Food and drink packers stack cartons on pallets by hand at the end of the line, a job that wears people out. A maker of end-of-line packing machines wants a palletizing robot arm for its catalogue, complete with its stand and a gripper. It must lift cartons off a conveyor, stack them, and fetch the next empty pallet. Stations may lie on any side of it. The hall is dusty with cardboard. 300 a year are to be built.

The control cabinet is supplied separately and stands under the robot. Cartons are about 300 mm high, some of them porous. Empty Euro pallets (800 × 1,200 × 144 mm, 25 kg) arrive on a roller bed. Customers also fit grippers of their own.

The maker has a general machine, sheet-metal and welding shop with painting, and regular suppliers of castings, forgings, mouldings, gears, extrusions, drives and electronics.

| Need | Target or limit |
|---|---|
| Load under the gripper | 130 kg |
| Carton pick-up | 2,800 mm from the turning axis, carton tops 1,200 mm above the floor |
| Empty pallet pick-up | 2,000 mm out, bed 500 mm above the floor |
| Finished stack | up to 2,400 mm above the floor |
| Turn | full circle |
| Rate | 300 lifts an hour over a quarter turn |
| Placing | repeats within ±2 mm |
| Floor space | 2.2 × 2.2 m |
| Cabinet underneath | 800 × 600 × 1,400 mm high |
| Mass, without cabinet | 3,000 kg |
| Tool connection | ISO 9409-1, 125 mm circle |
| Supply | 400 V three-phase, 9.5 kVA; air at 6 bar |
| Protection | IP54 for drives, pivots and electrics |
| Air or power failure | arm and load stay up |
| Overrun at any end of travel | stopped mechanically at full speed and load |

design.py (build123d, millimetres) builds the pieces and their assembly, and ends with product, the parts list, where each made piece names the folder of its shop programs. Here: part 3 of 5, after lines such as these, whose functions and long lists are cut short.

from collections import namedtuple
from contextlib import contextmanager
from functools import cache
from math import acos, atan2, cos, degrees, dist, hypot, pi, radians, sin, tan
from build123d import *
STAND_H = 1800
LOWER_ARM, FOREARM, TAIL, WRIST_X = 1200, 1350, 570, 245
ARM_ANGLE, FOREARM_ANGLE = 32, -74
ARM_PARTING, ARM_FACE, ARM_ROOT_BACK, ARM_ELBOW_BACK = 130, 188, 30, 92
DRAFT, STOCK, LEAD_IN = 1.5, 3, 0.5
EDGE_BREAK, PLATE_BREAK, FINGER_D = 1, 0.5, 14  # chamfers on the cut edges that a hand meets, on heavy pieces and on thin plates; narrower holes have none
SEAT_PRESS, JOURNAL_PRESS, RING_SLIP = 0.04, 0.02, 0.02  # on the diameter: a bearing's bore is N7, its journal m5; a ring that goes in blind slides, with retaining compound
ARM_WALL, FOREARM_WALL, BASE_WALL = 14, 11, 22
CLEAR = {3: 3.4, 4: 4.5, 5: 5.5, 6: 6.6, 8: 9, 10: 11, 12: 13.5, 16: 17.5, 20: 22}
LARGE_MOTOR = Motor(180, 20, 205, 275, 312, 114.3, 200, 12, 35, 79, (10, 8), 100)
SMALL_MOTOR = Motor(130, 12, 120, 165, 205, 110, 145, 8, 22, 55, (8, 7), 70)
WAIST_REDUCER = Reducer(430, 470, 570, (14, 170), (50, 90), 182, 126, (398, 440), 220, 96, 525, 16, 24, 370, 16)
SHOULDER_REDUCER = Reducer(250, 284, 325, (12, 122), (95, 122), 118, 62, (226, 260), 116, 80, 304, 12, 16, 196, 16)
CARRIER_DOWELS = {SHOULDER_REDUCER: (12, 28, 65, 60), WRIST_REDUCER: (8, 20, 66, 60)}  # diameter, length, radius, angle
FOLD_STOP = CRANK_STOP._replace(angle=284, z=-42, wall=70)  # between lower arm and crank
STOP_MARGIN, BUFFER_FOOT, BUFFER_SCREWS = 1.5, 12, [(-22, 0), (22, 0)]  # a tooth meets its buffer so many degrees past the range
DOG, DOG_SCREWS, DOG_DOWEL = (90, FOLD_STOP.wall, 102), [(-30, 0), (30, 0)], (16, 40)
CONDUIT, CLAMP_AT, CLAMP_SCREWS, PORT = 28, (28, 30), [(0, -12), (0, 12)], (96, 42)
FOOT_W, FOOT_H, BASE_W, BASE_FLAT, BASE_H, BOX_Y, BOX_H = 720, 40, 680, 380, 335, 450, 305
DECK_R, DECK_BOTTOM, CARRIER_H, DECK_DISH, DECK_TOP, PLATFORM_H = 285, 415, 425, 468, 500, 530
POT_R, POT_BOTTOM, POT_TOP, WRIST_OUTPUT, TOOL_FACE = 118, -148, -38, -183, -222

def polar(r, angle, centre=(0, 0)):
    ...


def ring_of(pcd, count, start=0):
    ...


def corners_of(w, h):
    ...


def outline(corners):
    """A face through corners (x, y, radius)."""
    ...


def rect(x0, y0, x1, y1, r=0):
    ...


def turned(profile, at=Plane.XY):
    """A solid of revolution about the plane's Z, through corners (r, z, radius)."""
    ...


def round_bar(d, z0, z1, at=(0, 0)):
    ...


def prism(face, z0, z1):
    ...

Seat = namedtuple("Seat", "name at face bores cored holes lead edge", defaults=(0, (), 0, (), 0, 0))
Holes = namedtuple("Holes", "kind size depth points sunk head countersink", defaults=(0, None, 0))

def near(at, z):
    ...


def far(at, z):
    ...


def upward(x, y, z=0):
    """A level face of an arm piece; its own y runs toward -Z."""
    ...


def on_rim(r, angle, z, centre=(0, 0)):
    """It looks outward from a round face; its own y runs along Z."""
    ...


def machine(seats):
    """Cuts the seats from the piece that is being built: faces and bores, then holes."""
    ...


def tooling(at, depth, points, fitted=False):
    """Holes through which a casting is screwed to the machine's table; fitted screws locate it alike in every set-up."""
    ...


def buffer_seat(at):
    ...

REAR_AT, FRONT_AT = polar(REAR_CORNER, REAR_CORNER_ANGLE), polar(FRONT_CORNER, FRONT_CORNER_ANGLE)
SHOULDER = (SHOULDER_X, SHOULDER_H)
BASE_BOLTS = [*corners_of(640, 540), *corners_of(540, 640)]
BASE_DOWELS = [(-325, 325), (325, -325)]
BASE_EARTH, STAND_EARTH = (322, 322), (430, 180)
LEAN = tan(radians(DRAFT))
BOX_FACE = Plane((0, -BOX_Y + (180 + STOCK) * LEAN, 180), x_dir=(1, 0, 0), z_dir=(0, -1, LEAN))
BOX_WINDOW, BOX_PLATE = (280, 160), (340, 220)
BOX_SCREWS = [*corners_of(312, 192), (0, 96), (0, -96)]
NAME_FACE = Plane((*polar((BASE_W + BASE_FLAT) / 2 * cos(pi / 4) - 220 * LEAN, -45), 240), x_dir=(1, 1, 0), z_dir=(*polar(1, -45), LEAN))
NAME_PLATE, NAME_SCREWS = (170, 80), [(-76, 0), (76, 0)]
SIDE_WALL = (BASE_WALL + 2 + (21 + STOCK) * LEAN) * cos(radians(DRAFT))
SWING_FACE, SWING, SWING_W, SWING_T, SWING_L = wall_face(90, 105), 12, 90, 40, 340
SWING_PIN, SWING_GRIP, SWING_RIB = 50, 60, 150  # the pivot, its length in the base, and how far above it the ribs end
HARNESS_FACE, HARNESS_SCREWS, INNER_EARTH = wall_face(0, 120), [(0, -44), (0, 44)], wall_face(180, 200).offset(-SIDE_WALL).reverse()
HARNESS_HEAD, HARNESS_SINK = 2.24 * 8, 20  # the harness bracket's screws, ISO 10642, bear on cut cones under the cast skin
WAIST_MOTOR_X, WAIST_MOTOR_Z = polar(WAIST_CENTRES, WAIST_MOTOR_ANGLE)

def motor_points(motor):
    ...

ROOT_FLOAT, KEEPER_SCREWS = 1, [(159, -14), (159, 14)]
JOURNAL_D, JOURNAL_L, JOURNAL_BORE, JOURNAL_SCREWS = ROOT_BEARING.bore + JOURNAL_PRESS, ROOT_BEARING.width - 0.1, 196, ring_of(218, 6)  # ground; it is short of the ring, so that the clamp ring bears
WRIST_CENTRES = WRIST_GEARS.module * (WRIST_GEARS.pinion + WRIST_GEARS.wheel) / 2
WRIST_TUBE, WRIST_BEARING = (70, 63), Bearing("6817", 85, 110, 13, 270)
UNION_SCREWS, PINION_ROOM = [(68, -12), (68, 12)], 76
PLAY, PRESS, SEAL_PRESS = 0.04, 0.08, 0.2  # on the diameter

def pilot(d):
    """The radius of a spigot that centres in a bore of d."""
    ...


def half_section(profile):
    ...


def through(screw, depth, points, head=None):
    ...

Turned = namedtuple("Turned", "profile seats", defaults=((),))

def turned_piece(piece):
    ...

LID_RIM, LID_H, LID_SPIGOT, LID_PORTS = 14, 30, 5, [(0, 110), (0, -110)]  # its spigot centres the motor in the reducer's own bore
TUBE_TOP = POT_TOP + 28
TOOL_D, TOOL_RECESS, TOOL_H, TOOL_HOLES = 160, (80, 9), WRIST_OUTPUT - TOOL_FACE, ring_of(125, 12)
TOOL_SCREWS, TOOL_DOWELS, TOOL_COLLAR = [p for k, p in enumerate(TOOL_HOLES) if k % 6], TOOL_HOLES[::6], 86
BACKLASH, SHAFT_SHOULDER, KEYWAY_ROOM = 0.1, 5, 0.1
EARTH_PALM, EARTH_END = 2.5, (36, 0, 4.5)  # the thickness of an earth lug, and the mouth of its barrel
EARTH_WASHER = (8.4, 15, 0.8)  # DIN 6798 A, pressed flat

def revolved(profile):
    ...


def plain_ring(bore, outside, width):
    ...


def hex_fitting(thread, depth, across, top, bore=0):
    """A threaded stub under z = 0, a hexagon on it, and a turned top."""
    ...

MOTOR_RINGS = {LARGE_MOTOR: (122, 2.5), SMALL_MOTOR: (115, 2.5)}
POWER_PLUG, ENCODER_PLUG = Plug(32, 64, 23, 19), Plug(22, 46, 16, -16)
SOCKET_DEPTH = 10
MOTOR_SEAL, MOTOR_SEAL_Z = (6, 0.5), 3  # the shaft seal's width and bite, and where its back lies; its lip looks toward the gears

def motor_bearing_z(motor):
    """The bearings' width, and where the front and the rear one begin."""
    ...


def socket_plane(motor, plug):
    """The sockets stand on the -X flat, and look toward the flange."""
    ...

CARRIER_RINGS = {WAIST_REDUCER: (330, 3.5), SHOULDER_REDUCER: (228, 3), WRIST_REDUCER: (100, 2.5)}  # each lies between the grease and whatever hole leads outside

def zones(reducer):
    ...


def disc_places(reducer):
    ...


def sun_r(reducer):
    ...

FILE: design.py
def sun_sleeve(reducer, wheel, bearing, bore):
    """A hollow reducer's input. z = 0 where its wheel sits; it reaches the planets at -Z, and its bearing at +Z."""
    r, teeth, width = (bearing.bore + JOURNAL_PRESS) / 2, 12 if reducer is WAIST_REDUCER else 6, zones(reducer).planet
    journal, top = (reducer.bore - PLAY) / 2, wheel.length + bearing.width
    with BuildPart() as sleeve:
        revolve(half_section([(bore / 2, -teeth - width - 16), (journal, -teeth - width - 16, 1), (journal, -teeth - width - 4), (sun_r(reducer), -teeth - width - 4), (sun_r(reducer), -4), (r + 5, -4), (r + 5, 0), (r, 0), (r, top, 1), (bore / 2, top)]), Axis.Z)
        with BuildSketch(Plane.YZ.offset(r + wheel.key[1])):
            with Locations((0, wheel.length / 2)):
                SlotOverall(wheel.length - 2, wheel.key[0] - PLAY, rotation=90)
        extrude(amount=-wheel.key[1] - 2)
    return sleeve.part


MOTOR_FACE = SHOULDER_REDUCER.flange_z[1] + LID_H
DRAW_SEAT, DRAW_SCREW = 14, 80


def input_gear():
    """A shoulder reducer's, in the reducer's frame: keyed on the motor's shaft and drawn on by a screw."""
    motor, tip = LARGE_MOTOR, MOTOR_FACE - LARGE_MOTOR.shaft_l
    with BuildPart() as gear:
        revolve(half_section([(10, 1), (sun_r(SHOULDER_REDUCER), 1, 1), (sun_r(SHOULDER_REDUCER), 20), (15, 23), (15, tip - 20), (26, tip - 10), (26, MOTOR_FACE - 10, 1), (motor.shaft / 2, MOTOR_FACE - 10, 0.5), (motor.shaft / 2, tip),
                              (CLEAR[12] / 2, tip), (CLEAR[12] / 2, DRAW_SEAT), (10, DRAW_SEAT)]), Axis.Z)
        add(prism(rect(0, -motor.key[0] / 2, motor.shaft / 2 + 3.3, motor.key[0] / 2), tip + 2, MOTOR_FACE), mode=Mode.SUBTRACT)
    return gear.part


# ================================================================ plates and sections
# A plate lies on z = 0. holes: (diameter, points) and windows are cut with its outline; seats are drilled after; edge: the chamfer on its sides, the top (1) and the underside (-1).
Flat = namedtuple("Flat", "thickness corners holes windows seats edge sides", defaults=((), (), (), 0, (1, -1)))
# A section lies along X about the origin, w along Y and h along Z; wall 0: solid; h 0: round; edge: the chamfer round its ends.
Sawn = namedtuple("Sawn", "w h wall length mitres seats edge", defaults=((0, 0), (), 0))


def plate(flat):
    with BuildPart() as part:
        with BuildSketch():
            add(outline(flat.corners))
            for window in flat.windows:
                add(outline(window), mode=Mode.SUBTRACT)
            for d, points in flat.holes:
                with Locations(*points):
                    Circle(d / 2, mode=Mode.SUBTRACT)
        extrude(amount=flat.thickness)
        if flat.edge:
            rims = [wire for side in flat.sides for wire in part.faces().sort_by(Axis.Z)[-(side > 0)].wires() if wire.length > pi * FINGER_D]
            chamfer([edge for wire in rims for edge in wire.edges()], flat.edge)
        machine(flat.seats)
    return part.part


def section(sawn):
    with BuildPart() as part:
        with BuildSketch(Plane.YZ):
            if not sawn.h:
                Circle(sawn.w / 2)
                Circle(sawn.w / 2 - sawn.wall, mode=Mode.SUBTRACT)
            elif sawn.wall:
                RectangleRounded(sawn.w, sawn.h, 2 * sawn.wall)
                RectangleRounded(sawn.w - 2 * sawn.wall, sawn.h - 2 * sawn.wall, sawn.wall, mode=Mode.SUBTRACT)
            else:
                Rectangle(sawn.w, sawn.h)
        extrude(amount=sawn.length / 2 + sawn.w, both=True)
        for end, mitre in zip((-1, 1), sawn.mitres):
            split(bisect_by=Plane((end * sawn.length / 2, 0, 0), z_dir=(*polar(end, -mitre), 0)), keep=Keep.BOTTOM)
        if sawn.edge:
            chamfer([edge for end in part.faces().filter_by(Axis.X) for edge in end.outer_wire().edges()], sawn.edge)
        machine(sawn.seats)
    return part.part


def rounded(points, r):
    return [(x, y, r) for x, y in points]


def moved(points, dx, dy):
    return [(x + dx, y + dy) for x, y in points]


def drilled(z, *holes):
    return [Seat("holes", near((0, 0), z), holes=holes)]


# ================================================================ stand
STAND_W, TUBE, TUBE_WALL, TOP_T, FOOT_T = 1680, 180, 8, 25, 20
STAND_D, REAR_W, SPLAY, CROSS_Y = 1760, 720, 19, 295
# No machine of the shop takes the welded stand: its holes are drilled after welding, and four shims, ground to suit, level the base's seat
SHIM_T = 4

UNDER_BEAM, LEG_Y = STAND_H - SHIM_T - TOP_T - TUBE, (STAND_D - TUBE) / 2
LEGS = [(side * (w - TUBE) / 2, y) for w, y in ((STAND_W, -LEG_Y), (REAR_W, LEG_Y)) for side in (-1, 1)]
SPAN = STAND_D - 2 * TUBE
REGULATOR_X, REGULATOR_Y, REGULATOR_SCREWS = 720, 50, [(-36, 0), (36, 0)]
KNEE_ANGLE, ANCHORS = 60, corners_of(270, 270)


def side_beam_x(y):
    return (STAND_W - TUBE) / 2 - 6 - (y + SPAN / 2) * tan(radians(SPLAY))


def cross_beam(y):
    return Sawn(TUBE, TUBE, TUBE_WALL, 2 * side_beam_x(y) - TUBE / cos(radians(SPLAY)), (SPLAY, -SPLAY))


LEG = Sawn(TUBE, TUBE, TUBE_WALL, UNDER_BEAM - FOOT_T)
FRONT_BEAM = Sawn(TUBE, TUBE, TUBE_WALL, STAND_W, seats=drilled(TUBE / 2, Holes("tap", 6, TUBE_WALL + 2, moved(REGULATOR_SCREWS, REGULATOR_X, REGULATOR_Y))), edge=EDGE_BREAK)
REAR_BEAM = Sawn(TUBE, TUBE, TUBE_WALL, REAR_W, edge=EDGE_BREAK)
SIDE_BEAM = Sawn(TUBE, TUBE, TUBE_WALL, SPAN / cos(radians(SPLAY)), (SPLAY, SPLAY))
FRONT_CROSS_BEAM, REAR_CROSS_BEAM = cross_beam(-CROSS_Y), cross_beam(CROSS_Y)
KNEE = Sawn(220, 150, 6, 300, (KNEE_ANGLE, KNEE_ANGLE - 90))
FOOT_PLATE = Flat(FOOT_T, rounded(corners_of(340, 340), 12), [(CLEAR[20], [*ANCHORS, (0, 0)])], edge=EDGE_BREAK)
FOOT_RIB = Flat(12, [(0, 0), (72, 0), (72, 20), (20, 200), (0, 200)])
GUSSET = Flat(12, [(20, 0), (0, -20), (0, -400), (20, -400), (260, -20), (260, 0)], edge=PLATE_BREAK)
BEAM_CAP = Flat(6, rounded(corners_of(TUBE - 2 * TUBE_WALL - 0.4, TUBE - 2 * TUBE_WALL - 0.4), TUBE_WALL), [(6, [(0, -66)])])
TOP_SIDE = [(STAND_W / 2 - 20, 20 - STAND_D / 2), (STAND_W / 2 - 20, -SPAN / 2), (REAR_W / 2 - 20, SPAN / 2), (REAR_W / 2 - 20, STAND_D / 2 - 20)]
TOP_PLATE = Flat(TOP_T, rounded([*TOP_SIDE, *((-x, y) for x, y in TOP_SIDE[::-1])], 20), edge=EDGE_BREAK, sides=[1],
                 seats=drilled(TOP_T, Holes("tap", 20, TOP_T + 5, BASE_BOLTS), Holes("ream", 20, TOP_T + 1, BASE_DOWELS), Holes("tap", 8, 12, [STAND_EARTH])))  # the stand is hoisted by its M20 holes
BASE_SHIM = Flat(SHIM_T, [(FOOT_W / 2, 232, 4), (FOOT_W / 2, FOOT_W / 2, 40), (232, FOOT_W / 2, 4), (232, 310, 4), (310, 232, 4)], [(CLEAR[20], [BASE_BOLTS[0], BASE_BOLTS[4], (BASE_DOWELS[0][1],) * 2])])


def under_base(inset):
    a, b, box = BASE_W / 2 - inset, BASE_FLAT / 2 - 0.4 * inset, BASE_FLAT / 2 - inset
    side = [(box, inset - BOX_Y, 20), (box, box - a - b, 20), (a, -b, 30), (a, b, 30), (b, a, 30)]
    return [*side, *((-x, y, r) for x, y, r in side[::-1])]


BASE_GASKET = Flat(6, under_base(0), windows=[under_base(BASE_WALL)])  # self-adhesive; it shuts the gap that the shims leave


def make_leg():
    return section(LEG)


def make_front_beam():
    return section(FRONT_BEAM)


def make_rear_beam():
    return section(REAR_BEAM)


def make_side_beam():
    return section(SIDE_BEAM)


def make_front_cross_beam():
    return section(FRONT_CROSS_BEAM)


def make_rear_cross_beam():
    return section(REAR_CROSS_BEAM)


def make_knee():
    return section(KNEE)


def make_foot_plate():
    return plate(FOOT_PLATE)


def make_foot_rib():
    return plate(FOOT_RIB)


def make_gusset():
    return plate(GUSSET)


def make_beam_cap():
    return plate(BEAM_CAP)


def make_top_plate():
    return plate(TOP_PLATE)


def make_base_shim():
    return plate(BASE_SHIM)


def make_base_gasket():
    return plate(BASE_GASKET)


def anchor_bolt():
    """M20, with its washer and nut."""
    with BuildPart() as bolt:  # its rod goes on for 170, bonded into the floor
        revolve(half_section([(0, -FOOT_T), (10, -FOOT_T), (10, 0), (18.5, 0), (18.5, 3), (10, 3), (10, 32, 1.5), (0, 32)]), Axis.Z)
        with BuildSketch(Plane.XY.offset(3)):
            RegularPolygon(15, 6, major_radius=False)
        extrude(amount=18)
    return bolt.part


def lugged_block(w, h, height, screw, points, r=4):
    """A bought unit's body on its foot."""
    with BuildPart() as unit:
        with BuildSketch():
            RectangleRounded(dist(*points) + 3 * screw, min(h, 30), 3)
            with Locations(*points):
                Circle(CLEAR[screw] / 2, mode=Mode.SUBTRACT)
        extrude(amount=6)
        with BuildSketch():
            RectangleRounded(w, h, r)
        extrude(amount=height)
        chamfer(unit.edges().group_by(Axis.Z)[-1], 1.5)
    return unit.part


def filter_regulator():
    """Knob above, bowl below, gauge in front, and a port on each side."""
    with BuildPart() as unit:
        add(lugged_block(50, 44, 56, 6, REGULATOR_SCREWS))
        add(turned([(0, -70), (12, -70), (20, -58), (20, 0), (16, 0), (16, 32), (19, 32), (18, 68, 3), (0, 68)], upward(0, 0, 30)))
        add(turned([(0, 50), (6, 50), (6, 60), (21, 60, 2), (21, 78, 2), (0, 78)]))
        with Locations((0, 0, 30)):
            Cylinder(9, 60, rotation=(0, 90, 0))
    return unit.part


# ================================================================ stop dogs; after a crash they are renewed, with the buffers
# The waist brings up to 6.1 kJ. The mild steel dog takes them by folding 15 degrees over a rib, at 150 kN, and has room for 24; lug, rib and pivot stay elastic.
SWING_DOG = Flat(SWING_T, [(side * x, y, r) for side in (1, -1) for x, y, r in [(SWING_W / 2, -SWING_W / 2, 43), (SWING_W / 2, SWING_RIB + 20, 60), (22, SWING_L - 50, 60), (22, SWING_L, 10)][::side]],
                 seats=drilled(SWING_T, Holes("drill", SWING_PIN, SWING_T + 1, [(0, 0)])), edge=EDGE_BREAK)
DOG_PIN_L, DOG_WASHER = SWING_GRIP + SWING_T + 1, (22, 72, 6)  # z = 0 under the pin's head, inside the base; DIN 440
DOG_PIN = Turned([(0, -DOG_PIN_L), (SWING_PIN / 2 - 0.05, -DOG_PIN_L, 1), (SWING_PIN / 2 - 0.05, 0), (29, 0, 0.5), (29, 5, 1), (0, 5)], [Seat("end", far((0, 0), -DOG_PIN_L), holes=[Holes("tap", 20, 28, [(0, 0)])])])
DOG_BUFFERS = [buffer_seat(Plane((ARM_ROOT_BACK - FOLD_STOP.z - DOG[2] / 2, 0, side * DOG[1] / 2), x_dir=(0, 1, 0), z_dir=(0, 0, side))) for side in (1, -1)]
DOG_ENDS = [Plane((end * DOG[2] / 2, 0, 0), x_dir=(0, 1, 0), z_dir=(end, 0, 0)) for end in (-1, 1)]
FOLD_DOG = Sawn(*DOG[:2], 0, DOG[2], seats=[*DOG_BUFFERS, Seat("seat", DOG_ENDS[0], holes=[through(16, DOG[2], DOG_SCREWS), Holes("ream", DOG_DOWEL[0], DOG_DOWEL[1] / 2 + 2, [(0, 0)])])])


def make_swinging_dog():
    return plate(SWING_DOG)


def make_dog_pin():
    return turned_piece(DOG_PIN)


def make_fold_dog():
    return section(FOLD_DOG)


# ================================================================ what holds the root bearing
CLAMP_RING = (200, 256, 5)
KEEPER = Flat(4, rounded(moved(corners_of(26, 44), 155, 0), 4), [(CLEAR[6], KEEPER_SCREWS)])


def make_clamp_ring():
    with BuildPart() as ring:
        add(plain_ring(*CLAMP_RING))
        with Locations(*JOURNAL_SCREWS):
            Hole(CLEAR[6] / 2)
    return ring.part


def make_keeper():
    return plate(KEEPER)


# ================================================================ connector box
PANEL_T, COVER_T, COVER_X = 4, 2, 72
GASKET_FREE, GASKET_T, SPACER_D = 3, 2, {4: 7, 6: 10}  # the foam is squeezed down to a spacer ring on each screw
Socket = namedtuple("Socket", "at barrel flange pitch")  # MIL-DTL-5015, shells 40, 28 and 20: no plug fits another's socket
POWER_SOCKET, SIGNAL_SOCKET, TOOL_SOCKET = SOCKETS = Socket((-98, 34), 62, 70, 55.6), Socket((-98, -44), 44, 51, 39.7), Socket((-30, 42), 32, 38, 29.4)
AIR_INLET, SOCKET_BACK = (-36, -34), 26
COVER_SCREWS, BOARD, BOARD_R, BOARD_T, STANDOFF_L = moved(corners_of(108, 104), 0, -16), (70, 100), 3, 1.6, 10
BOARD_HOLES, BOARD_PLUG, HOLDER_Y, HOLDER_PEGS = corners_of(BOARD[0] - 10, BOARD[1] - 10), (0, 38), -22, [(-23.25, 6), (23.25, -6)]  # the pegs of an AA holder
BATTERY_WINDOW = rounded(corners_of(BOARD[0] + 14, BOARD[1] + 14), 6)
CONNECTOR_GASKET = Flat(GASKET_FREE, rounded(corners_of(*BOX_PLATE), 12), [(SPACER_D[6] - 0.4, BOX_SCREWS)], [rounded(corners_of(*BOX_WINDOW), 20)])
CONNECTOR_PLATE = Flat(PANEL_T, CONNECTOR_GASKET.corners, [(CLEAR[6], BOX_SCREWS), *((socket.barrel - 1, [socket.at]) for socket in SOCKETS)], [[(x + COVER_X, y, r) for x, y, r in BATTERY_WINDOW]],
                       drilled(PANEL_T, Holes("tap", 4, PANEL_T + 2, [*(p for socket in SOCKETS for p in moved(corners_of(socket.pitch, socket.pitch), *socket.at)), *moved(COVER_SCREWS, COVER_X, 0)]), Holes("drill", 18.5, PANEL_T + 1, [AIR_INLET])),
                       edge=PLATE_BREAK)
BATTERY_COVER = Flat(COVER_T, [(-62, -84, 6), (62, -84, 6), (62, 90, 54), (-62, 90, 54)], [(CLEAR[4], COVER_SCREWS)], seats=drilled(COVER_T, Holes("drill", 4.2, COVER_T + 1, BOARD_HOLES)))
COVER_GASKET = Flat(GASKET_FREE, BATTERY_COVER.corners, [(SPACER_D[4] - 0.3, COVER_SCREWS)], [BATTERY_WINDOW])
NAME_TAG = Flat(2, rounded(corners_of(*NAME_PLATE), 4), [(CLEAR[4], NAME_SCREWS)])


def make_connector_gasket():
    return plate(CONNECTOR_GASKET)


def make_connector_plate():
    return plate(CONNECTOR_PLATE)


def make_battery_cover():
    return plate(BATTERY_COVER)


def make_cover_gasket():
    return plate(COVER_GASKET)


def make_name_plate():
    return plate(NAME_TAG)


def make_battery_board():
    return plate(Flat(BOARD_T, rounded(corners_of(*BOARD), BOARD_R), [(3.2, BOARD_HOLES), (2.6, moved(HOLDER_PEGS, 0, HOLDER_Y))]))


def panel_socket(socket):
    """A keyed round socket on a square flange; z = 0 on the panel."""
    r = socket.barrel / 2
    with BuildPart() as shell:
        with BuildSketch():
            RectangleRounded(socket.flange, socket.flange, 4)
            with GridLocations(socket.pitch, socket.pitch, 2, 2):
                Circle(CLEAR[4] / 2, mode=Mode.SUBTRACT)
        extrude(amount=4)
        revolve(half_section([(0, -SOCKET_BACK), (r - 1, -SOCKET_BACK, 1), (r - 1, 0), (r - 1.5, 0), (r - 1.5, 14), (r, 14), (r, 32, 1), (r - 4, 32), (r - 4, 14), (0, 14)]), Axis.Z)
        with Locations((0, r - 5, 23)):
            Box(4, 4, 18)
    return shell.part


def air_inlet():
    """A push-in bulkhead union for 10 mm tube."""
    return hex_fitting(18, 22, 22, [(8.5, 4), (8.5, 16)], 8)


def thin_nut(d, across, height):
    with BuildPart() as nut:
        with BuildSketch():
            RegularPolygon(across / 2, 6, major_radius=False)
            Circle(d / 2, mode=Mode.SUBTRACT)
        extrude(amount=height)
    return nut.part


def conduit_clamp():
    """The conduit runs along Y."""
    with BuildPart() as clamp:
        with BuildSketch(Plane.XZ):
            add(outline([(-12, 0), (CLAMP_AT[0] + 14, 0), (CLAMP_AT[0] + 19, 6), (CLAMP_AT[0] + 19, CLAMP_AT[1] + 19, 17), (CLAMP_AT[0] - 19, CLAMP_AT[1] + 19, 17), (CLAMP_AT[0] - 19, 8), (-12, 8)]))
            with Locations(CLAMP_AT):
                Circle(CONDUIT / 2, mode=Mode.SUBTRACT)
        extrude(amount=20, both=True)
        with Locations(*CLAMP_SCREWS):
            Hole(CLEAR[6] / 2)
    return clamp.part


JUNCTION, PORT_LEAN = (110, 60, 45), 45
# where the lines pass the grommets, (diameter, x, y)
POWER_LINES, SIGNAL_LINES = [(14, *polar(18, angle)) for angle in (-59, -6, 47)], [(8, *polar(21, angle)) for angle in (-126, -98, 86)]
CONDUIT_LINE, TOOL_LINES, TOOL_WAY = (CONDUIT, *polar(11, 160)), [(10, 8, 0), (8, -8, 0)], 60
WAIST_LINES = [*POWER_LINES, *SIGNAL_LINES, CONDUIT_LINE]
CONDUIT_CORES = [(d, CONDUIT_LINE[1] + x, CONDUIT_LINE[2] + y) for d, x, y in ((7, 0, 7), (10, -5, 0), (8, 0, -7.5), (10, 5, 0))]  # the wrist's encoder, its motor, tool, air
# The harness clamp hangs low in the base, between the connector box and the waist axis. Its rows: height, pitch, and the lines toward +X
HARNESS_CLAMP, HARNESS_Y, HARNESS_TOP, HARNESS_BOLTS = (108, 30, 37), -150, 40, [(-44, 0), (44, 0)]
HARNESS_ROWS = [(14, 18, POWER_LINES[::-1]), (30, 11, [SIGNAL_LINES[2], *CONDUIT_CORES, *SIGNAL_LINES[:2]])]
IN_CLAMP = {line: (pitch * (k - (len(lines) - 1) / 2), z) for z, pitch, lines in HARNESS_ROWS for k, line in enumerate(lines)}
HARNESS_PEG, HARNESS_PEGS = (8, 5), [(-22, 0), (22, 0)]
HARNESS_BRACKET_T, HARNESS_BRACKET_W, HARNESS_BEND_R, HARNESS_BEND, HARNESS_UPRIGHT = 8, 80, 10, 90 + DRAFT, 122
HARNESS_WALL = Plane(Pos(0, 0, -HARNESS_TOP) * HARNESS_FACE.offset(-SIDE_WALL).location)
HARNESS_KNEE = HARNESS_WALL.origin.X + HARNESS_WALL.origin.Z * LEAN - (HARNESS_BEND_R + HARNESS_BRACKET_T) * tan(radians(HARNESS_BEND / 2))  # where the bend begins
HARNESS_THREADS = Seat("wall", HARNESS_WALL, holes=[Holes("tap", 8, HARNESS_BRACKET_T + 3, HARNESS_SCREWS)])
UNION_D, UNION_TOP, UNION_COLLAR, SET_SCREW = 64, 70, (84, 16), (6, 8)


def harness_leg(end):
    """The bracket's flat, from the clamp as far as x = end."""
    half, tip, back, front = HARNESS_BRACKET_W / 2, -HARNESS_CLAMP[0] / 2 - 4, HARNESS_Y + 20, HARNESS_Y - 20
    corners = [(end, -half, 0), (end, half, 0), (HARNESS_KNEE - 60, half, 30), (30, back, 30), (tip, back, 6), (tip, front, 6), (80, front, 30), (HARNESS_KNEE - 50, -half, 30)]
    return Flat(HARNESS_BRACKET_T, corners, [(CLEAR[8], moved(HARNESS_BOLTS, 0, HARNESS_Y)), (HARNESS_PEG[0] + 0.4, moved(HARNESS_PEGS, 0, HARNESS_Y))])


def make_harness_bracket():
    """z = 0 on the clamp, with the origin on the waist axis; its upright is screwed to the base's wall."""
    with BuildPart() as bracket:
        add(plate(harness_leg(HARNESS_KNEE)))
        revolve(bracket.faces().sort_by(Axis.X)[-1], Axis((HARNESS_KNEE, 0, HARNESS_BRACKET_T + HARNESS_BEND_R), (0, -1, 0)), HARNESS_BEND)
        extrude(bracket.faces().sort_by(Axis.Z)[-1], HARNESS_UPRIGHT)
        machine([HARNESS_THREADS])
    return bracket.part


def harness_clamp():
    """z = 0 under its bracket; the lines run along Y."""
    w, length, h = HARNESS_CLAMP
    with BuildPart() as clamp:
        with BuildSketch(Plane.XZ):
            add(outline([(-w / 2, 0), (w / 2, 0), (w / 2, -h, 10), (-w / 2, -h, 10)]))
            for line, (x, z) in IN_CLAMP.items():
                with Locations((x, z - HARNESS_TOP)):
                    Circle(line[0] / 2, mode=Mode.SUBTRACT)
        extrude(amount=length / 2, both=True)
        add([round_bar(HARNESS_PEG[0], 0, HARNESS_PEG[1], at) for at in HARNESS_PEGS])
        chamfer(clamp.edges().group_by(Axis.Z)[-1], 1)
        add([round_bar(8, 0, -20, at) for at in HARNESS_BOLTS], mode=Mode.SUBTRACT)
    return clamp.part


def union_screws():
    return [on_rim(WRIST_TUBE[0] / 2 - PLAY / 2 + SET_SCREW[1], angle, TUBE_TOP - UNION_COLLAR[1] / 2) for angle in (150, 210)]


def union_rotor():
    """Its collar sits on the wrist tube; in the pot's frame."""
    r, low = UNION_COLLAR[0] / 2, TUBE_TOP - UNION_COLLAR[1]
    with BuildPart() as rotor:
        revolve(half_section([(0, TUBE_TOP), (WRIST_TUBE[0] / 2, TUBE_TOP), (WRIST_TUBE[0] / 2, low, 0.5), (r, low, 1), (r, TUBE_TOP + 6, 1), (20, TUBE_TOP + 6), (20, UNION_TOP - 24), (24, UNION_TOP - 24), (24, UNION_TOP - 16), (0, UNION_TOP - 16)]), Axis.Z)
        add([at * round_bar(SET_SCREW[0], -SET_SCREW[1] - 1, 1) for at in union_screws()], mode=Mode.SUBTRACT)
    return rotor.part


def union_stator():
    """With its torque arm, whose foot stands on the pot."""
    foot, x = POT_TOP - 6, UNION_SCREWS[0][0]
    with BuildPart() as stator:
        revolve(half_section([(20.03, TUBE_TOP + 7), (UNION_D / 2, TUBE_TOP + 7, 1), (UNION_D / 2, UNION_TOP, 2), (0, UNION_TOP), (0, UNION_TOP - 15.9), (24.03, UNION_TOP - 15.9), (24.03, UNION_TOP - 24.1), (20.03, UNION_TOP - 24.1)]), Axis.Z)
        with BuildSketch(Plane.XZ):
            add(outline([(UNION_D / 2 - 2, TUBE_TOP + 10), (x - 8, TUBE_TOP + 10, 6), (x - 8, foot), (x + 8, foot), (x + 8, TUBE_TOP + 26, 20), (UNION_D / 2 - 2, TUBE_TOP + 26)]))
        extrude(amount=2, both=True)
        with BuildSketch(Plane.XY.offset(foot)):
            with Locations((x, 0)):
                RectangleRounded(18, 40, 3)
            with Locations(*UNION_SCREWS):
                Circle(CLEAR[5] / 2, mode=Mode.SUBTRACT)
        extrude(amount=6)
    return stator.part


# ================================================================ gripper: z = 0 on the tool face
COLUMN_D, COLUMN_FLANGE_T, RAIL_TOP, FOOT_PLATE_T, SIDE_T = 100, 16, -170, 12, 8
RAIL_W, RAIL_H, RAIL_X, RAIL_Y = 30, 60, (-565, 495), 170
RAIL_Z, RAIL_IN, RAIL_MID = RAIL_TOP - RAIL_H / 2, RAIL_Y - RAIL_W / 2, sum(RAIL_X) / 2
END_X, POST_X, POST_END, TOE_END = (RAIL_X[0] + RAIL_W / 2, RAIL_X[1] - RAIL_W / 2), -156, -608, -690
PAIR, POST_W, POST_T, POST_HEAD, BRACKET_T = (-15, 15), 40, 20, -250, 10
FOOT_SCREWS, BRACKET_SCREWS, HANGER_SCREWS = corners_of(80, 2 * RAIL_Y), [(x, RAIL_Z) for x in (-75, 10, 95)], [(x, RAIL_Z) for x in (-515, -400)]
BAR_SCREWS = [(x, RAIL_Z + z) for x in END_X for z in PAIR]
# The closing hook bends each post by 290 N m at most: 3 kN on each of the two dowels in its head.
JAW_SCREWS, JAW_DOWELS, JAW_DOWEL = *([(x, RAIL_Z + z) for x, z in zip((POST_X, POST_HEAD), PAIR[::way])] for way in (1, -1)), (10, RAIL_W + POST_T)
Device = namedtuple("Device", "x w h height")
VALVES, EJECTOR, SENSOR, BLOW_OFF = Device(140, 90, 50, 46), Device(355, 100, 40, 66), Device(-455, 34, 24, 66), Device(420, 30, 44, 34)
SENSOR_OUT, SIGHT_HOLE = 38, 20  # the sensor stands so far beside the middle of the rail, and looks down past it
PAD, PAD_X, PAD_TOP, FOAM_T = (370, 600, 34), 110, -404, 20
PAD_SCREWS, PAD_PORT, BLOW_PORT = moved(corners_of(140, 250), PAD_X, 0), (240, -60), (70, 0)
PAD_GRID, PAD_CELL = (58, 58, 6, 10), (50, 50)  # 10,500 N at -0.7 bar, and half of it on porous cartons: 130 kg at 5 m/s2 sideways, twice over
# The hook slides out on two linear guides. It opens to 820 from the toes, and closes on a Euro pallet's 800 at PALLET_STROKE
STROKE, FINGER_Z, HOOK_FACE, HOOK_TIE = 400, -595, -668, (-696, -574)
GUIDE, GUIDE_X, GUIDE_Z, GUIDE_SCREWS = (20, 17.5), (-580, 20), -256, [(x, 0) for x in range(-550, 0, 60)]  # ISO 12090, size 20
BLOCK, BLOCK_X, BLOCK_SCREWS = (76, 44, 30), (-526, -426), corners_of(36, 32)
# The guides' seats are milled after welding. Then hook and frame are measured, and a shim on each hanger is ground to the gap, so that the screws don't strain the blocks
GUIDE_SHIM_T, HANGER_T, OUTRIGGER_T, GUIDE_SEAT = 2, 19, 6, 2  # OUTRIGGER_T: what is left under a seat
HANGER_Y = RAIL_IN - GUIDE_SHIM_T
HOOK_Y = HANGER_Y - HANGER_T - BLOCK[2]  # the seats
CYLINDER_SCREWS, NOSE_D, YOKE_X = corners_of(38, 38), 35, RAIL_X[0] - 12  # ISO 15552, bore 40
TOE_SCREWS = [(POST_X, POST_END + z) for z in (18, 48)]


def device_screws(device):
    return [(side * (device.w / 2 + 7), 0) for side in (-1, 1)]


COLUMN_FLANGE = Turned([(25, -COLUMN_FLANGE_T, 1), (TOOL_D / 2, -COLUMN_FLANGE_T, 1), (TOOL_D / 2, 0, 0.5), (pilot(TOOL_RECESS[0]), 0), (pilot(TOOL_RECESS[0]), 6, 1), (25, 6, 1)],
                       drilled(0, through(10, COLUMN_FLANGE_T, TOOL_SCREWS), Holes("ream", 10, COLUMN_FLANGE_T + 1, TOOL_DOWELS[:1])))
COLUMN = Sawn(COLUMN_D, 0, 5, -RAIL_TOP - FOOT_PLATE_T - COLUMN_FLANGE_T)
COLUMN_FOOT = Flat(FOOT_PLATE_T, rounded([(60, -185), (92, 0), (60, 185), (-60, 185), (-92, 0), (-60, -185)], 12), [(CLEAR[10], FOOT_SCREWS), (TOOL_WAY, [(0, 0)]), (13, TOOL_SCREWS)], edge=PLATE_BREAK)
RAIL = Sawn(RAIL_W, RAIL_H, 0, RAIL_X[1] - RAIL_X[0], seats=[
    *drilled(RAIL_H / 2, Holes("tap", 10, 22, [(x - RAIL_MID, 0) for x, y in FOOT_SCREWS[:2]]), Holes("tap", 5, 12, [p for device in (VALVES, EJECTOR, SENSOR) for p in moved(device_screws(device), device.x - RAIL_MID, 0)])),
    Seat("side", Plane.XZ.offset(RAIL_W / 2), holes=[through(8, RAIL_W, moved([*BRACKET_SCREWS, *HANGER_SCREWS, *BAR_SCREWS, *JAW_SCREWS], -RAIL_MID, -RAIL_Z)),
                                                     Holes("ream", JAW_DOWEL[0], RAIL_W + 1, moved(JAW_DOWELS, -RAIL_MID, -RAIL_Z)), Holes("tap", 5, 12, moved(device_screws(BLOW_OFF), BLOW_OFF.x - RAIL_MID, 0))])])
END_BAR = Sawn(RAIL_W, RAIL_H, 0, 2 * RAIL_IN, seats=[*(Seat("end", Plane((end * RAIL_IN, 0, 0), x_dir=(0, 0, 1), z_dir=(end, 0, 0)), holes=[Holes("tap", 8, 18, [(z, 0) for z in PAIR])]) for end in (-1, 1)),
                                                      Seat("cylinder", Plane.XZ.offset(RAIL_W / 2), holes=[through(6, RAIL_W, CYLINDER_SCREWS), Holes("drill", NOSE_D + 1, RAIL_W + 1, [(0, 0)])])])
HOOK_POST = Flat(POST_T, [(POST_X + POST_W / 2, RAIL_TOP, 4), (POST_HEAD - 20, RAIL_TOP, 4), (POST_HEAD - 20, -255, 10), (POST_X - POST_W / 2, -275, 16), (POST_X - POST_W / 2, POST_END, 3), (POST_X + POST_W / 2, POST_END, 3)],
                 seats=drilled(POST_T, Holes("tap", 8, POST_T + 3, [*JAW_SCREWS, *TOE_SCREWS]), Holes("ream", JAW_DOWEL[0], POST_T + 1, JAW_DOWELS)), edge=PLATE_BREAK)
TOE = Flat(SIDE_T, [(POST_X + 20, POST_END + 64, 4), (POST_X - 20, POST_END + 64, 4), (POST_X - 20, FINGER_Z, 3), (POST_X - 56, FINGER_Z, 3), (POST_X - 56, FINGER_Z - 9, 3),
                    (POST_X - 20, FINGER_Z - 24, 8), (POST_X - 20, TOE_END + 16, 8), (POST_X - 10, TOE_END, 4), (POST_X + 20, TOE_END, 6)], [(CLEAR[8], TOE_SCREWS)])
PAD_BRACKET = Flat(BRACKET_T, [(-85, PAD_TOP + SIDE_T), (145, PAD_TOP + SIDE_T), (145, PAD_TOP + 20, 6), (-6, RAIL_TOP - RAIL_H, 30), (115, RAIL_TOP - RAIL_H + 6, 6), (115, RAIL_TOP - 2, 6), (-105, RAIL_TOP - 2, 6), (-105, -270, 60)],
                   windows=[rounded(moved(corners_of(70, 20), 10, PAD_TOP + 62), 8)], seats=drilled(BRACKET_T, Holes("tap", 8, BRACKET_T + 3, BRACKET_SCREWS)))
PAD_PLATE = Flat(SIDE_T, rounded(moved(corners_of(290, 2 * RAIL_IN + 16), 50, 0), 8), [(CLEAR[8], PAD_SCREWS)], [rounded(moved(corners_of(170, 200), 30, 0), 30)], edge=PLATE_BREAK)
OUTRIGGER_TOP = GUIDE_Z + BLOCK[1] / 2
OUTRIGGER_TOOLING = tooling(near((0, 0), OUTRIGGER_T + GUIDE_SEAT), OUTRIGGER_T + GUIDE_SEAT + 1, [(-606, -274), (-300, -280), (-20, -280)])
OUTRIGGER = Flat(OUTRIGGER_T + GUIDE_SEAT, [(GUIDE_X[1], OUTRIGGER_TOP, 4), (-672, OUTRIGGER_TOP, 10), (-686, -340, 10), (-630, -356, 16), (-190, -300, 60), (GUIDE_X[1], GUIDE_Z - 32, 4)],
                 [(OUTRIGGER_TOOLING.holes[0].size, OUTRIGGER_TOOLING.holes[0].points)], [[(-340, -282, 5), (-596, -282, 10), (-596, -326, 10), (-340, -295, 5)]], edge=PLATE_BREAK)
GUIDE_SEATS = [Seat("guide seat", face((sum(GUIDE_X) / 2, GUIDE_Z + 1), z), (GUIDE_X[1] - GUIDE_X[0] + 24, GUIDE[0] + 2), holes=[Holes("tap", 5, OUTRIGGER_T + 2, moved(GUIDE_SCREWS, -sum(GUIDE_X) / 2, y))])
               for face, z, y in ((near, OUTRIGGER_T, -1), (far, GUIDE_SEAT, 1))]  # the rail lies against its lower side
HOOK_LEG = Flat(SIDE_T, [(-618, -224, 16), (-678, -216, 16), (-736, -630, 14), (HOOK_FACE, -636, 14), (HOOK_FACE + 36, FINGER_Z - 9, 3), (HOOK_FACE + 36, FINGER_Z, 3), (HOOK_FACE, FINGER_Z, 3), (HOOK_FACE, FINGER_Z + 30, 60)],
                [(28, [polar(k, -98, (-652, -260)) for k in (125, 185, 250)])], edge=PLATE_BREAK)
HOOK_TUBE = Sawn(35, 0, 3, 2 * (HOOK_Y - OUTRIGGER_T - SIDE_T))
HOOK_YOKE = Flat(SIDE_T, [(side * y, *rest) for side in (1, -1) for y, *rest in [(HOOK_Y - OUTRIGGER_T, -280), (HOOK_Y - OUTRIGGER_T, OUTRIGGER_TOP), (30, RAIL_Z + 30, 10)][::side]],
                 [(13, [(0, RAIL_Z)]), (11, moved(CYLINDER_SCREWS, 0, RAIL_Z))], edge=PLATE_BREAK)  # the cylinder's screws go in through it
HANGER_HOLES = [p for x in BLOCK_X for p in moved(BLOCK_SCREWS, x, GUIDE_Z)]
GUIDE_HANGER = Flat(HANGER_T, [(-384, RAIL_TOP - 2, 6), (-533, RAIL_TOP - 2, 6), (-533, -232, 3), (-558, -232, 4), (-558, -282, 6), (-384, -282, 6)],
                    seats=drilled(HANGER_T, Holes("tap", 8, HANGER_T + 3, HANGER_SCREWS), through(5, HANGER_T, HANGER_HOLES)))
GUIDE_SHIM = Flat(GUIDE_SHIM_T, [(-384, RAIL_TOP - 2, 6), (-533, RAIL_TOP - 2, 6), (-533, RAIL_TOP - RAIL_H, 6), (-384, RAIL_TOP - RAIL_H, 6)], [(CLEAR[8], HANGER_SCREWS)])
SENSOR_BRACKET = Flat(5, rounded(moved(corners_of(66, SENSOR_OUT + 30), 0, -SENSOR_OUT / 2 - 2), 5), [(CLEAR[5], device_screws(SENSOR)), (SIGHT_HOLE, [(0, -SENSOR_OUT)])],
                      seats=drilled(5, Holes("tap", 5, 7, moved(device_screws(SENSOR), 0, -SENSOR_OUT))))


def make_column_flange():
    return turned_piece(COLUMN_FLANGE)


def make_column():
    return section(COLUMN)


def make_column_foot():
    return plate(COLUMN_FOOT)


def make_rail():
    return section(RAIL)


def make_end_bar():
    return section(END_BAR)


def make_hook_post():
    return plate(HOOK_POST)


def make_toe():
    return plate(TOE)


def make_pad_bracket():
    return plate(PAD_BRACKET)


def make_pad_plate():
    return plate(PAD_PLATE)


def make_outrigger():
    return plate(OUTRIGGER._replace(seats=GUIDE_SEATS[:1]))


def make_far_outrigger():
    return plate(OUTRIGGER._replace(seats=GUIDE_SEATS[1:]))


def make_hook_leg():
    return plate(HOOK_LEG)


def make_hook_tube():
    return section(HOOK_TUBE)


def make_hook_yoke():
    return plate(HOOK_YOKE)


def make_guide_hanger():
    return plate(GUIDE_HANGER)


def make_guide_shim():
    return plate(GUIDE_SHIM)


def make_sensor_bracket():
    return plate(SENSOR_BRACKET)


def vacuum_pad():
    """Its body: a chamber with a suction and a blow-off port on top, z = 0 there, and a hole into each cell of the foam."""
    with BuildPart() as pad:
        with BuildSketch():
            with Locations((PAD_X, 0)):
                RectangleRounded(*PAD[:2], 10)
        extrude(amount=-PAD[2])
        add([round_bar(28, 0, 16, PAD_PORT), round_bar(16, 0, 16, BLOW_PORT)])
        add([round_bar(8, 0, -16, at) for at in PAD_SCREWS], mode=Mode.SUBTRACT)
        add([round_bar(15, 16, -22, PAD_PORT), round_bar(6, 16, -22, BLOW_PORT), prism(rect(PAD_X - PAD[0] / 2 + 14, 14 - PAD[1] / 2, PAD_X + PAD[0] / 2 - 14, PAD[1] / 2 - 14, 6), -20, 4 - PAD[2])], mode=Mode.SUBTRACT)
        with Locations((PAD_X, 0, -PAD[2])), GridLocations(*PAD_GRID):
            Cylinder(3, 10, mode=Mode.SUBTRACT)
    return pad.part


def pad_foam():
    with BuildPart() as foam:
        with BuildSketch():
            RectangleRounded(*PAD[:2], 10)
            with GridLocations(*PAD_GRID):
                RectangleRounded(*PAD_CELL, 6, mode=Mode.SUBTRACT)
        extrude(amount=-FOAM_T)
    return foam.part


def device_body(device):
    return lugged_block(device.w, device.h, device.height, 5, device_screws(device))


def guide_section(grow=0):
    """The rail's, with a groove for the balls on each side; its foot is at 0."""
    (w, h), side = GUIDE, [(0, 0), (0, 7), (-3, 9.5), (-3, 11), (0, 13.5)]
    half = [*((w / 2 + dx + grow, z) for dx, z in side), (w / 2 + grow, h + grow)]
    return outline([*half, *((-y, z) for y, z in half[::-1])])


def guide_rail():
    with BuildPart() as rail:
        with BuildSketch(Plane.YZ.offset(GUIDE_X[0])):
            add(guide_section())
        extrude(amount=GUIDE_X[1] - GUIDE_X[0])
        with Locations(*((x, y, GUIDE[1]) for x, y in GUIDE_SCREWS)):
            CounterBoreHole(3, 4.75, 8.5)
    return rail.part


def guide_block():
    """z = 0 under its rail."""
    with BuildPart() as block:
        with BuildSketch(Plane.YZ):
            add(rect(-BLOCK[1] / 2, 4.6, BLOCK[1] / 2, BLOCK[2], 1))
            add(guide_section(0.03), mode=Mode.SUBTRACT)
        extrude(amount=BLOCK[0] / 2, both=True)
        add([round_bar(5, BLOCK[2], BLOCK[2] - 7, at) for at in BLOCK_SCREWS], mode=Mode.SUBTRACT)
    return block.part


PISTON, BARREL_L, ROD_END = (40, 30), 105 + STROKE, RAIL_X[0] + RAIL_W - YOKE_X  # the piston's diameter and length; where the rod's shoulder stands when it is in
PISTON_IN, CYLINDER_PORTS = 45 - BARREL_L, (14 - BARREL_L, -14)
# Three switches in the barrel's slot sense the piston's magnet: hook in, closed on a pallet, and open
SWITCH, SWITCH_AT, PALLET_STROKE = (10, 6.5, 28), (25, 11), 308
SWITCH_PLACES = [Pos(*SWITCH_AT, PISTON_IN + PISTON[1] / 2 + stroke) for stroke in (0, PALLET_STROKE, STROKE)]


def cylinder_barrel():
    """z = 0 on its front face; the rod comes out toward +Z."""
    with BuildPart() as barrel:
        for z0, z1, w in ((-BARREL_L, 28 - BARREL_L, 54), (28 - BARREL_L, -28, 49), (-28, 0, 54)):
            with BuildSketch(Plane.XY.offset(z0)):
                RectangleRounded(w, w, 7)
            extrude(amount=z1 - z0)
        add(round_bar(NOSE_D, 0, 20))
        with Locations((*SWITCH_AT, -BARREL_L / 2)):
            Box(*SWITCH[:2], BARREL_L - 56, mode=Mode.SUBTRACT)
        add([round_bar(PISTON[0], PISTON_IN, PISTON_IN + PISTON[1] + STROKE), round_bar(16, PISTON_IN, 20), *(round_bar(6, 0, -16, at) for at in CYLINDER_SCREWS)], mode=Mode.SUBTRACT)
    return barrel.part


def cylinder_switch():
    with BuildPart() as switch:
        Box(*SWITCH)
        chamfer(switch.edges().group_by(Axis.X)[-1], 1)
    return switch.part


def cylinder_rod():
    """With its piston, in the barrel's frame."""
    z, r = PISTON_IN, PISTON[0] / 2 - 0.03
    return revolved([(0, z), (r, z, 1), (r, z + PISTON[1], 1), (7.97, z + PISTON[1]), (7.97, ROD_END), (6, ROD_END), (6, ROD_END + 24, 1), (0, ROD_END + 24)])


# ================================================================ assembly
PLACES, BODIES, JOINS, STEPS = {}, {"frame": []}, [], [[]]
UP, NEAR, FAR = (0, 0, 1), (0, -1, 0), (0, 1, 0)
FLIP = Rot(180, 0, 0)


def xyz(vector):
    return [round(v, 4) + 0.0 for v in vector]


def out_of(at):
    return xyz(at.z_axis.direction)


def copy_of(piece, body, at):
    PLACES.setdefault(piece, []).append(at)
    BODIES.setdefault(body, []).append(f"{piece}-{len(PLACES[piece])}")
    return BODIES[body][-1]


def step(names, way=None, travel=0, **words):
    STEPS[-1].append({"put": names, **({"from": list(way), "travel": travel} if way else {}), **words})
    return names[0] if len(names) == 1 else names


def put(piece, body, at, way=None, travel=0, **words):
    return step([copy_of(piece, body, at)], way, travel, **words)


def join(kind, a, *others):
    JOINS.extend([a, b, kind] for b in others)


@contextmanager
def group(name, way, travel, **words):
    """What is built aside first."""
    STEPS.append([])
    yield
    steps = STEPS.pop()
    STEPS[-1].append({"group": name, "steps": steps})
    step(["@" + name], way, travel, **words)


def screws(d, length, body, at, points, piece=None, beyond=5):
    """Their heads bear on z = 0 of at; beyond: how far before it their tips set out."""
    return step([copy_of(piece or f"Screw M{d}x{length}", body, at * Pos(x, y)) for x, y in points], out_of(at), length + beyond)


def up(at, z):
    return at * Pos(0, 0, z)

def bearing_pair(kind, housing, shaft, at, way, travel, outside="press", inside="press"):
    """Both rings of one bearing: (copy, body) of what takes each. A ring that slides into place is glued, with retaining compound; one that floats has no join."""
    outer, inner = copy_of(f"{kind} outer ring", housing[1], at), copy_of(f"{kind} inner ring", shaft[1], at)
    step([outer, inner], way, travel)
    if outside:
        join(outside, outer, housing[0])
    join(inside, inner, shaft[0])


def on(place, seat):
    return place * seat.at.location


def frame(at, angle=0):
    """The place of an arm piece whose origin lies so far out from the waist and above the stand."""
    return Plane.XZ.location * Pos(at[0], at[1] + STAND_H) * Rot(0, 0, angle)


ELBOW = polar(LOWER_ARM, ARM_ANGLE, SHOULDER)
WRIST = polar(FOREARM, FOREARM_ANGLE, ELBOW)
CRANK_END, TAIL_END = polar(-TAIL, FOREARM_ANGLE, SHOULDER), polar(-TAIL, FOREARM_ANGLE, ELBOW)
REAR_END, FRONT_END, WRIST_END = moved([REAR_AT], *ELBOW)[0], moved([FRONT_AT], *ELBOW)[0], moved([FRONT_AT], *WRIST)[0]
ON_BASE, ON_TURNTABLE, ON_ARM, ON_CRANK = Pos(0, 0, STAND_H), frame((0, 0)), frame(SHOULDER, ARM_ANGLE), frame(SHOULDER, FOREARM_ANGLE + 180)
ON_FOREARM, ON_TRIANGLE, ON_WRIST = frame(ELBOW, FOREARM_ANGLE), frame(ELBOW), frame(WRIST)
ON_POT = Pos(WRIST[0] + WRIST_X, 0, STAND_H + WRIST[1])
ON_TOOL, ON_BOX = up(ON_POT, TOOL_FACE), ON_BASE * BOX_FACE.location
ON_PANEL = up(ON_BOX, GASKET_T + PANEL_T)
ON_COVER = ON_PANEL * Pos(COVER_X, 0, GASKET_T)
ON_BOARD = up(ON_COVER, COVER_T - STANDOFF_L) * FLIP
ON_EARTHS = [up(at, EARTH_WASHER[2]) for at in (ON_BASE * Pos(*BASE_EARTH, FOOT_H), ON_BASE * Pos(*STAND_EARTH, -SHIM_T) * Rot(0, 0, 90), ON_BASE * INNER_EARTH.location)]
ON_HARNESS, ON_SWING = ON_BASE * HARNESS_FACE.offset(-SIDE_WALL).location, ON_BASE * SWING_FACE.location
ON_FRONT_BEAM = Pos(0, -LEG_Y, UNDER_BEAM + TUBE / 2) * Plane.XZ.location
ON_REGULATOR = ON_FRONT_BEAM * Pos(REGULATOR_X, REGULATOR_Y, TUBE / 2)
UPRIGHT = Rot(0, -90, 0)


# ---------------------------------------------------------------- stand: MAG welded, then painted
def build_stand():
    feet = [copy_of("Foot plate", "frame", Pos(x, y)) for x, y in LEGS]
    beam_z = UNDER_BEAM + TUBE / 2
    front = put("Front beam", "frame", ON_FRONT_BEAM)
    sides = [put("Side beam", "frame", Plane((side * side_beam_x(0), 0, beam_z), x_dir=(*polar(1, 90 + side * SPLAY), 0), z_dir=(0, 0, side)).location, UP, 200) for side in (-1, 1)]
    rear = put("Rear beam", "frame", Pos(0, LEG_Y, beam_z), FAR, 50)
    crosses = [put(piece, "frame", Pos(0, y, beam_z), UP, 200) for piece, y in (("Front cross beam", -CROSS_Y), ("Rear cross beam", CROSS_Y))]
    for side in sides:
        join("weld", side, front, rear, *crosses)
    for k, (x, y) in enumerate(LEGS):
        side, inward, top = (-1, 1)[k % 2], 1 if y < 0 else -1, (front, rear)[k // 2]
        leg = put("Leg", "frame", Pos(x, y, FOOT_T + LEG.length / 2) * UPRIGHT, (0, 0, -1), 50)
        join("weld", leg, top, step([feet[k]], (0, 0, -1), 50))
        for angle in range(0, 360, 90):
            at = Pos(x, y, FOOT_T) * Rot(0, 0, angle) * Pos(TUBE / 2, FOOT_RIB.thickness / 2) * Plane.XZ.location
            join("weld", put("Foot rib", "frame", at, xyz(at.x_axis.direction), 100), leg, feet[k])
        at = Pos(x - side * inward * 40, y, UNDER_BEAM) * Rot(0, 0, 90 * inward) * Pos(TUBE / 2, GUSSET.thickness / 2) * Plane.XZ.location
        join("weld", put("Gusset", "frame", at, (0, 0, -1), 100), leg, sides[k % 2])
        join("weld", put("Beam cap", "frame", Plane((x + side * (TUBE / 2 - BEAM_CAP.thickness), y, beam_z), x_dir=(0, side, 0), z_dir=(side, 0, 0)).location, (side, 0, 0), 20), top)
        if y < 0:
            at = Pos(x, y, UNDER_BEAM) * Rot(0, 0, 90 + 90 * side) * Plane.XZ.location * Pos(TUBE / 2, -KNEE.length * sin(radians(KNEE_ANGLE))) * Rot(0, 0, KNEE_ANGLE) * Pos(KNEE.length / 2, 0)
            join("weld", put("Knee", "frame", at, NEAR, 200), leg, front)
    join("weld", put("Top plate", "frame", Pos(0, 0, STAND_H - SHIM_T - TOP_T), UP, 50), front, rear, *sides, *crosses)
    step([copy_of("Anchor bolt", "frame", Pos(x, y, FOOT_T)) for at in LEGS for x, y in moved(ANCHORS, *at)], UP, 240)
    put("Filter regulator", "frame", ON_REGULATOR, NEAR, 30)
    screws(6, 16, "frame", up(ON_REGULATOR, 6), REGULATOR_SCREWS)


def fit_gasket(piece, screw, at, points):
    put(piece, "frame", at, out_of(at), 20)
    step([copy_of(f"Spacer M{screw}", "frame", at * Pos(x, y)) for x, y in points], out_of(at), 10)


def fit_earth(at):
    """The toothed washer lies under the lug, on a spot that was masked from the paint; the screw goes in dry."""
    put("Earth washer", "frame", up(at, -EARTH_WASHER[2]), out_of(at), 20)
    put("Earth lug", "frame", at, out_of(at), 20)
    screws(8, 12, "frame", up(at, EARTH_PALM), [(0, 0)])


def build_base():
    seat = up(ON_BASE, -SHIM_T)
    for piece, kind, (x, y) in zip(("Base dowel", "Diamond pin"), ("press", "glue"), BASE_DOWELS):  # the diamond pin is turned to its angle, and set with retaining compound
        join(kind, "Top plate-1", put(piece, "frame", seat * Pos(x, y, 3 - TOP_T) * Rot(0, 0, -45), UP, 40))
    step([copy_of("Base shim", "frame", seat * Rot(0, 0, angle)) for angle in range(0, 360, 90)], UP, 40)
    join("glue", "Top plate-1", put("Base gasket", "frame", seat, UP, 40))
    with group("base", UP, 60):
        put("Base", "frame", ON_BASE)
        with group("harness clamp", None, 0, path=[xyz(-ON_HARNESS.z_axis.direction * 10), [0, 0, -200]]):
            clamp_at = ON_BASE * Pos(0, HARNESS_Y, HARNESS_TOP)
            put("Harness bracket", "frame", up(ON_BASE, HARNESS_TOP))
            put("Harness clamp", "frame", clamp_at, (0, 0, -1), 20)
            screws(8, 20, "frame", up(clamp_at, HARNESS_BRACKET_T), HARNESS_BOLTS)
        screws(8, 40, "frame", up(ON_HARNESS, SIDE_WALL - (HARNESS_SINK - HARNESS_HEAD) / 2), HARNESS_SCREWS, "Countersunk screw M8x40")
        fit_earth(ON_EARTHS[2])
        pin_at = up(ON_SWING, -SWING_GRIP) * FLIP
        join("glue", "Base-1", put("Dog pin", "frame", pin_at, out_of(pin_at), DOG_PIN_L + 5))  # retaining compound keeps it from turning, and seals its bore
    step([copy_of("Washer M20", "frame", ON_BASE * Pos(x, y, FOOT_H)) for x, y in BASE_BOLTS], UP, 20)
    screws(20, 70, "frame", up(ON_BASE, FOOT_H + 3), BASE_BOLTS)
    for at in ON_EARTHS[:2]:
        fit_earth(at)
    pin_end = up(ON_SWING, DOG_PIN_L - SWING_GRIP)
    for piece, body, at in (("Swinging dog", "swinging dog", up(ON_SWING, 0.5) * Rot(0, 0, SWING)), ("End washer M20", "frame", pin_end)):
        put(piece, body, at, out_of(at), 60)
    screws(20, 30, "frame", up(pin_end, DOG_WASHER[2]), [(0, 0)])
    out = out_of(ON_BOX)
    fit_gasket("Connector gasket", 6, ON_BOX, BOX_SCREWS)
    with group("connector plate", out, 50):
        put("Connector plate", "frame", up(ON_BOX, GASKET_T))
        for piece, socket in zip(("Power socket", "Signal socket", "Tool socket"), SOCKETS):
            put(piece, "frame", ON_PANEL * Pos(*socket.at), out, 40)
            screws(4, 8, "frame", ON_PANEL * Pos(*socket.at, 4), corners_of(socket.pitch, socket.pitch))
        put("Air inlet", "frame", ON_PANEL * Pos(*AIR_INLET), out, 30)
        step([copy_of("Air inlet nut", "frame", up(ON_BOX, GASKET_T) * Pos(*AIR_INLET) * FLIP)], xyz(-Vector(out)), 30)
    screws(6, 16, "frame", ON_PANEL, BOX_SCREWS)
    fit_gasket("Cover gasket", 4, ON_PANEL * Pos(COVER_X, 0), COVER_SCREWS)
    with group("battery cover", out, 50):
        cover = put("Battery cover", "frame", ON_COVER)
        join("press", cover, *step([copy_of("Standoff", "frame", ON_BOARD * Pos(x, y, -STANDOFF_L)) for x, y in BOARD_HOLES], out, 20))  # they clinch themselves into the sheet
        put("Battery board", "frame", ON_BOARD, out_of(ON_BOARD), 20)
        screws(3, 6, "frame", up(ON_BOARD, BOARD_T), BOARD_HOLES)
    screws(4, 8, "frame", up(ON_COVER, COVER_T), COVER_SCREWS)
    at = ON_BASE * NAME_FACE.location
    put("Name plate", "frame", at, out_of(at), 20)
    screws(4, 8, "frame", up(at, NAME_TAG.thickness), NAME_SCREWS)


# ---------------------------------------------------------------- drives
def reducer_parts(name, reducer, fixed, turning, case_at, carrier_at):
    z = zones(reducer)
    parts = [copy_of(f"{name} case", fixed, case_at), copy_of(f"{name} carrier", turning, carrier_at)]
    parts += [copy_of(f"{name} main bearing", fixed, up(case_at, level)) for level in (z.front - z.bearing, z.back)]
    seals = [up(case_at, reducer.case_z[0]), *([up(case_at, reducer.case_z[1]) * FLIP] if reducer is WAIST_REDUCER else [])]
    parts += [copy_of(f"{name} seal", fixed, at) for at in seals]
    parts += [copy_of(f"{name} disc", turning, carrier_at * at) for at in disc_places(reducer)]
    return parts + [copy_of(f"{name} crankshaft", turning, carrier_at * Pos(x, y)) for x, y in ring_of(reducer.crank_pcd, 3)]


def ring_in_groove(ring, body, at, way):
    """at: on the face that squeezes it, pointing into the groove."""
    return put("O-ring %gx%g" % ring, body, up(at, 0.4 * ring[1]), way, 20)


def motor_unit(name, motor, body, rotor, at, rotor_at):
    parts = [copy_of(f"{name} {part}", body, at) for part in ("case", "stator", "brake", "encoder")]
    step([*parts, copy_of(f"{name} rotor", rotor, rotor_at), *(copy_of(f"{name} bearing", body, up(at, z)) for z in motor_bearing_z(motor)[1:]), copy_of(f"{name} seal", body, up(at, MOTOR_SEAL_Z) * FLIP)])
    ring_in_groove(MOTOR_RINGS[motor], body, at, out_of(at * FLIP))
    for piece, plug in (("Power plug", POWER_PLUG), ("Encoder plug", ENCODER_PLUG)):
        socket = at * socket_plane(motor, plug).location
        put(piece, body, socket, out_of(socket), SOCKET_DEPTH + 4)


def fit_output(reducer, carrier, body, at):
    """The diamond pin and the O-ring in a carrier's output face."""
    (d, length, r, angle), way = CARRIER_DOWELS[reducer], out_of(at * FLIP)
    join("press", carrier, put(f"Diamond pin {d}x{length}", body, at * Rot(0, 0, angle) * Pos(r, 0) * FLIP, way, length))
    ring_in_groove(CARRIER_RINGS[reducer], body, at, way)


def fitting(piece, body, at):
    put(piece, body, at, out_of(at), 40)


def fit_buffer(stop, body, at):
    put(stop.piece, body, at, out_of(at), 20)
    screws(8, 25, body, up(at, BUFFER_FOOT), BUFFER_SCREWS)


def upright_drive(name, motor, body, rotor, at, pinion, gear, toward, screw_l):
    """A motor whose pinion comes down beside a wheel; toward: the way to that wheel."""
    turn, down = Pos(at.position) * Rot(0, 0, toward + 180 / gear.teeth), (0, 0, -1)
    pinion_at = up(turn, -SHAFT_SHOULDER - gear.length)
    washer_at, (washer, draw_l) = up(pinion_at, gear.recess[1]) * FLIP, END_WASHERS[motor]
    with group(rotor, UP, 130):
        motor_unit(name, motor, body, rotor, at, turn)
        put(pinion, rotor, pinion_at, down, 90)
        put(f"End washer M{motor.screw}", rotor, washer_at, down, 30)
        screws(motor.screw, draw_l, rotor, up(washer_at, washer[2]), [(0, 0)])
    screws(motor.screw, screw_l, body, up(at, motor.flange), motor_points(motor))


END_WASHERS = {LARGE_MOTOR: ((13.5, 44, 4), 30), SMALL_MOTOR: ((9, 28, 3), 25)}  # DIN 440, and the length of its screw
WAIST_MOTOR = ON_BASE * Pos(WAIST_MOTOR_X, -WAIST_MOTOR_Z, PLATFORM_H) * Rot(0, 0, -90)
WRIST_MOTOR = ON_POT * Pos(0, WRIST_CENTRES, POT_TOP) * Rot(0, 0, -90)
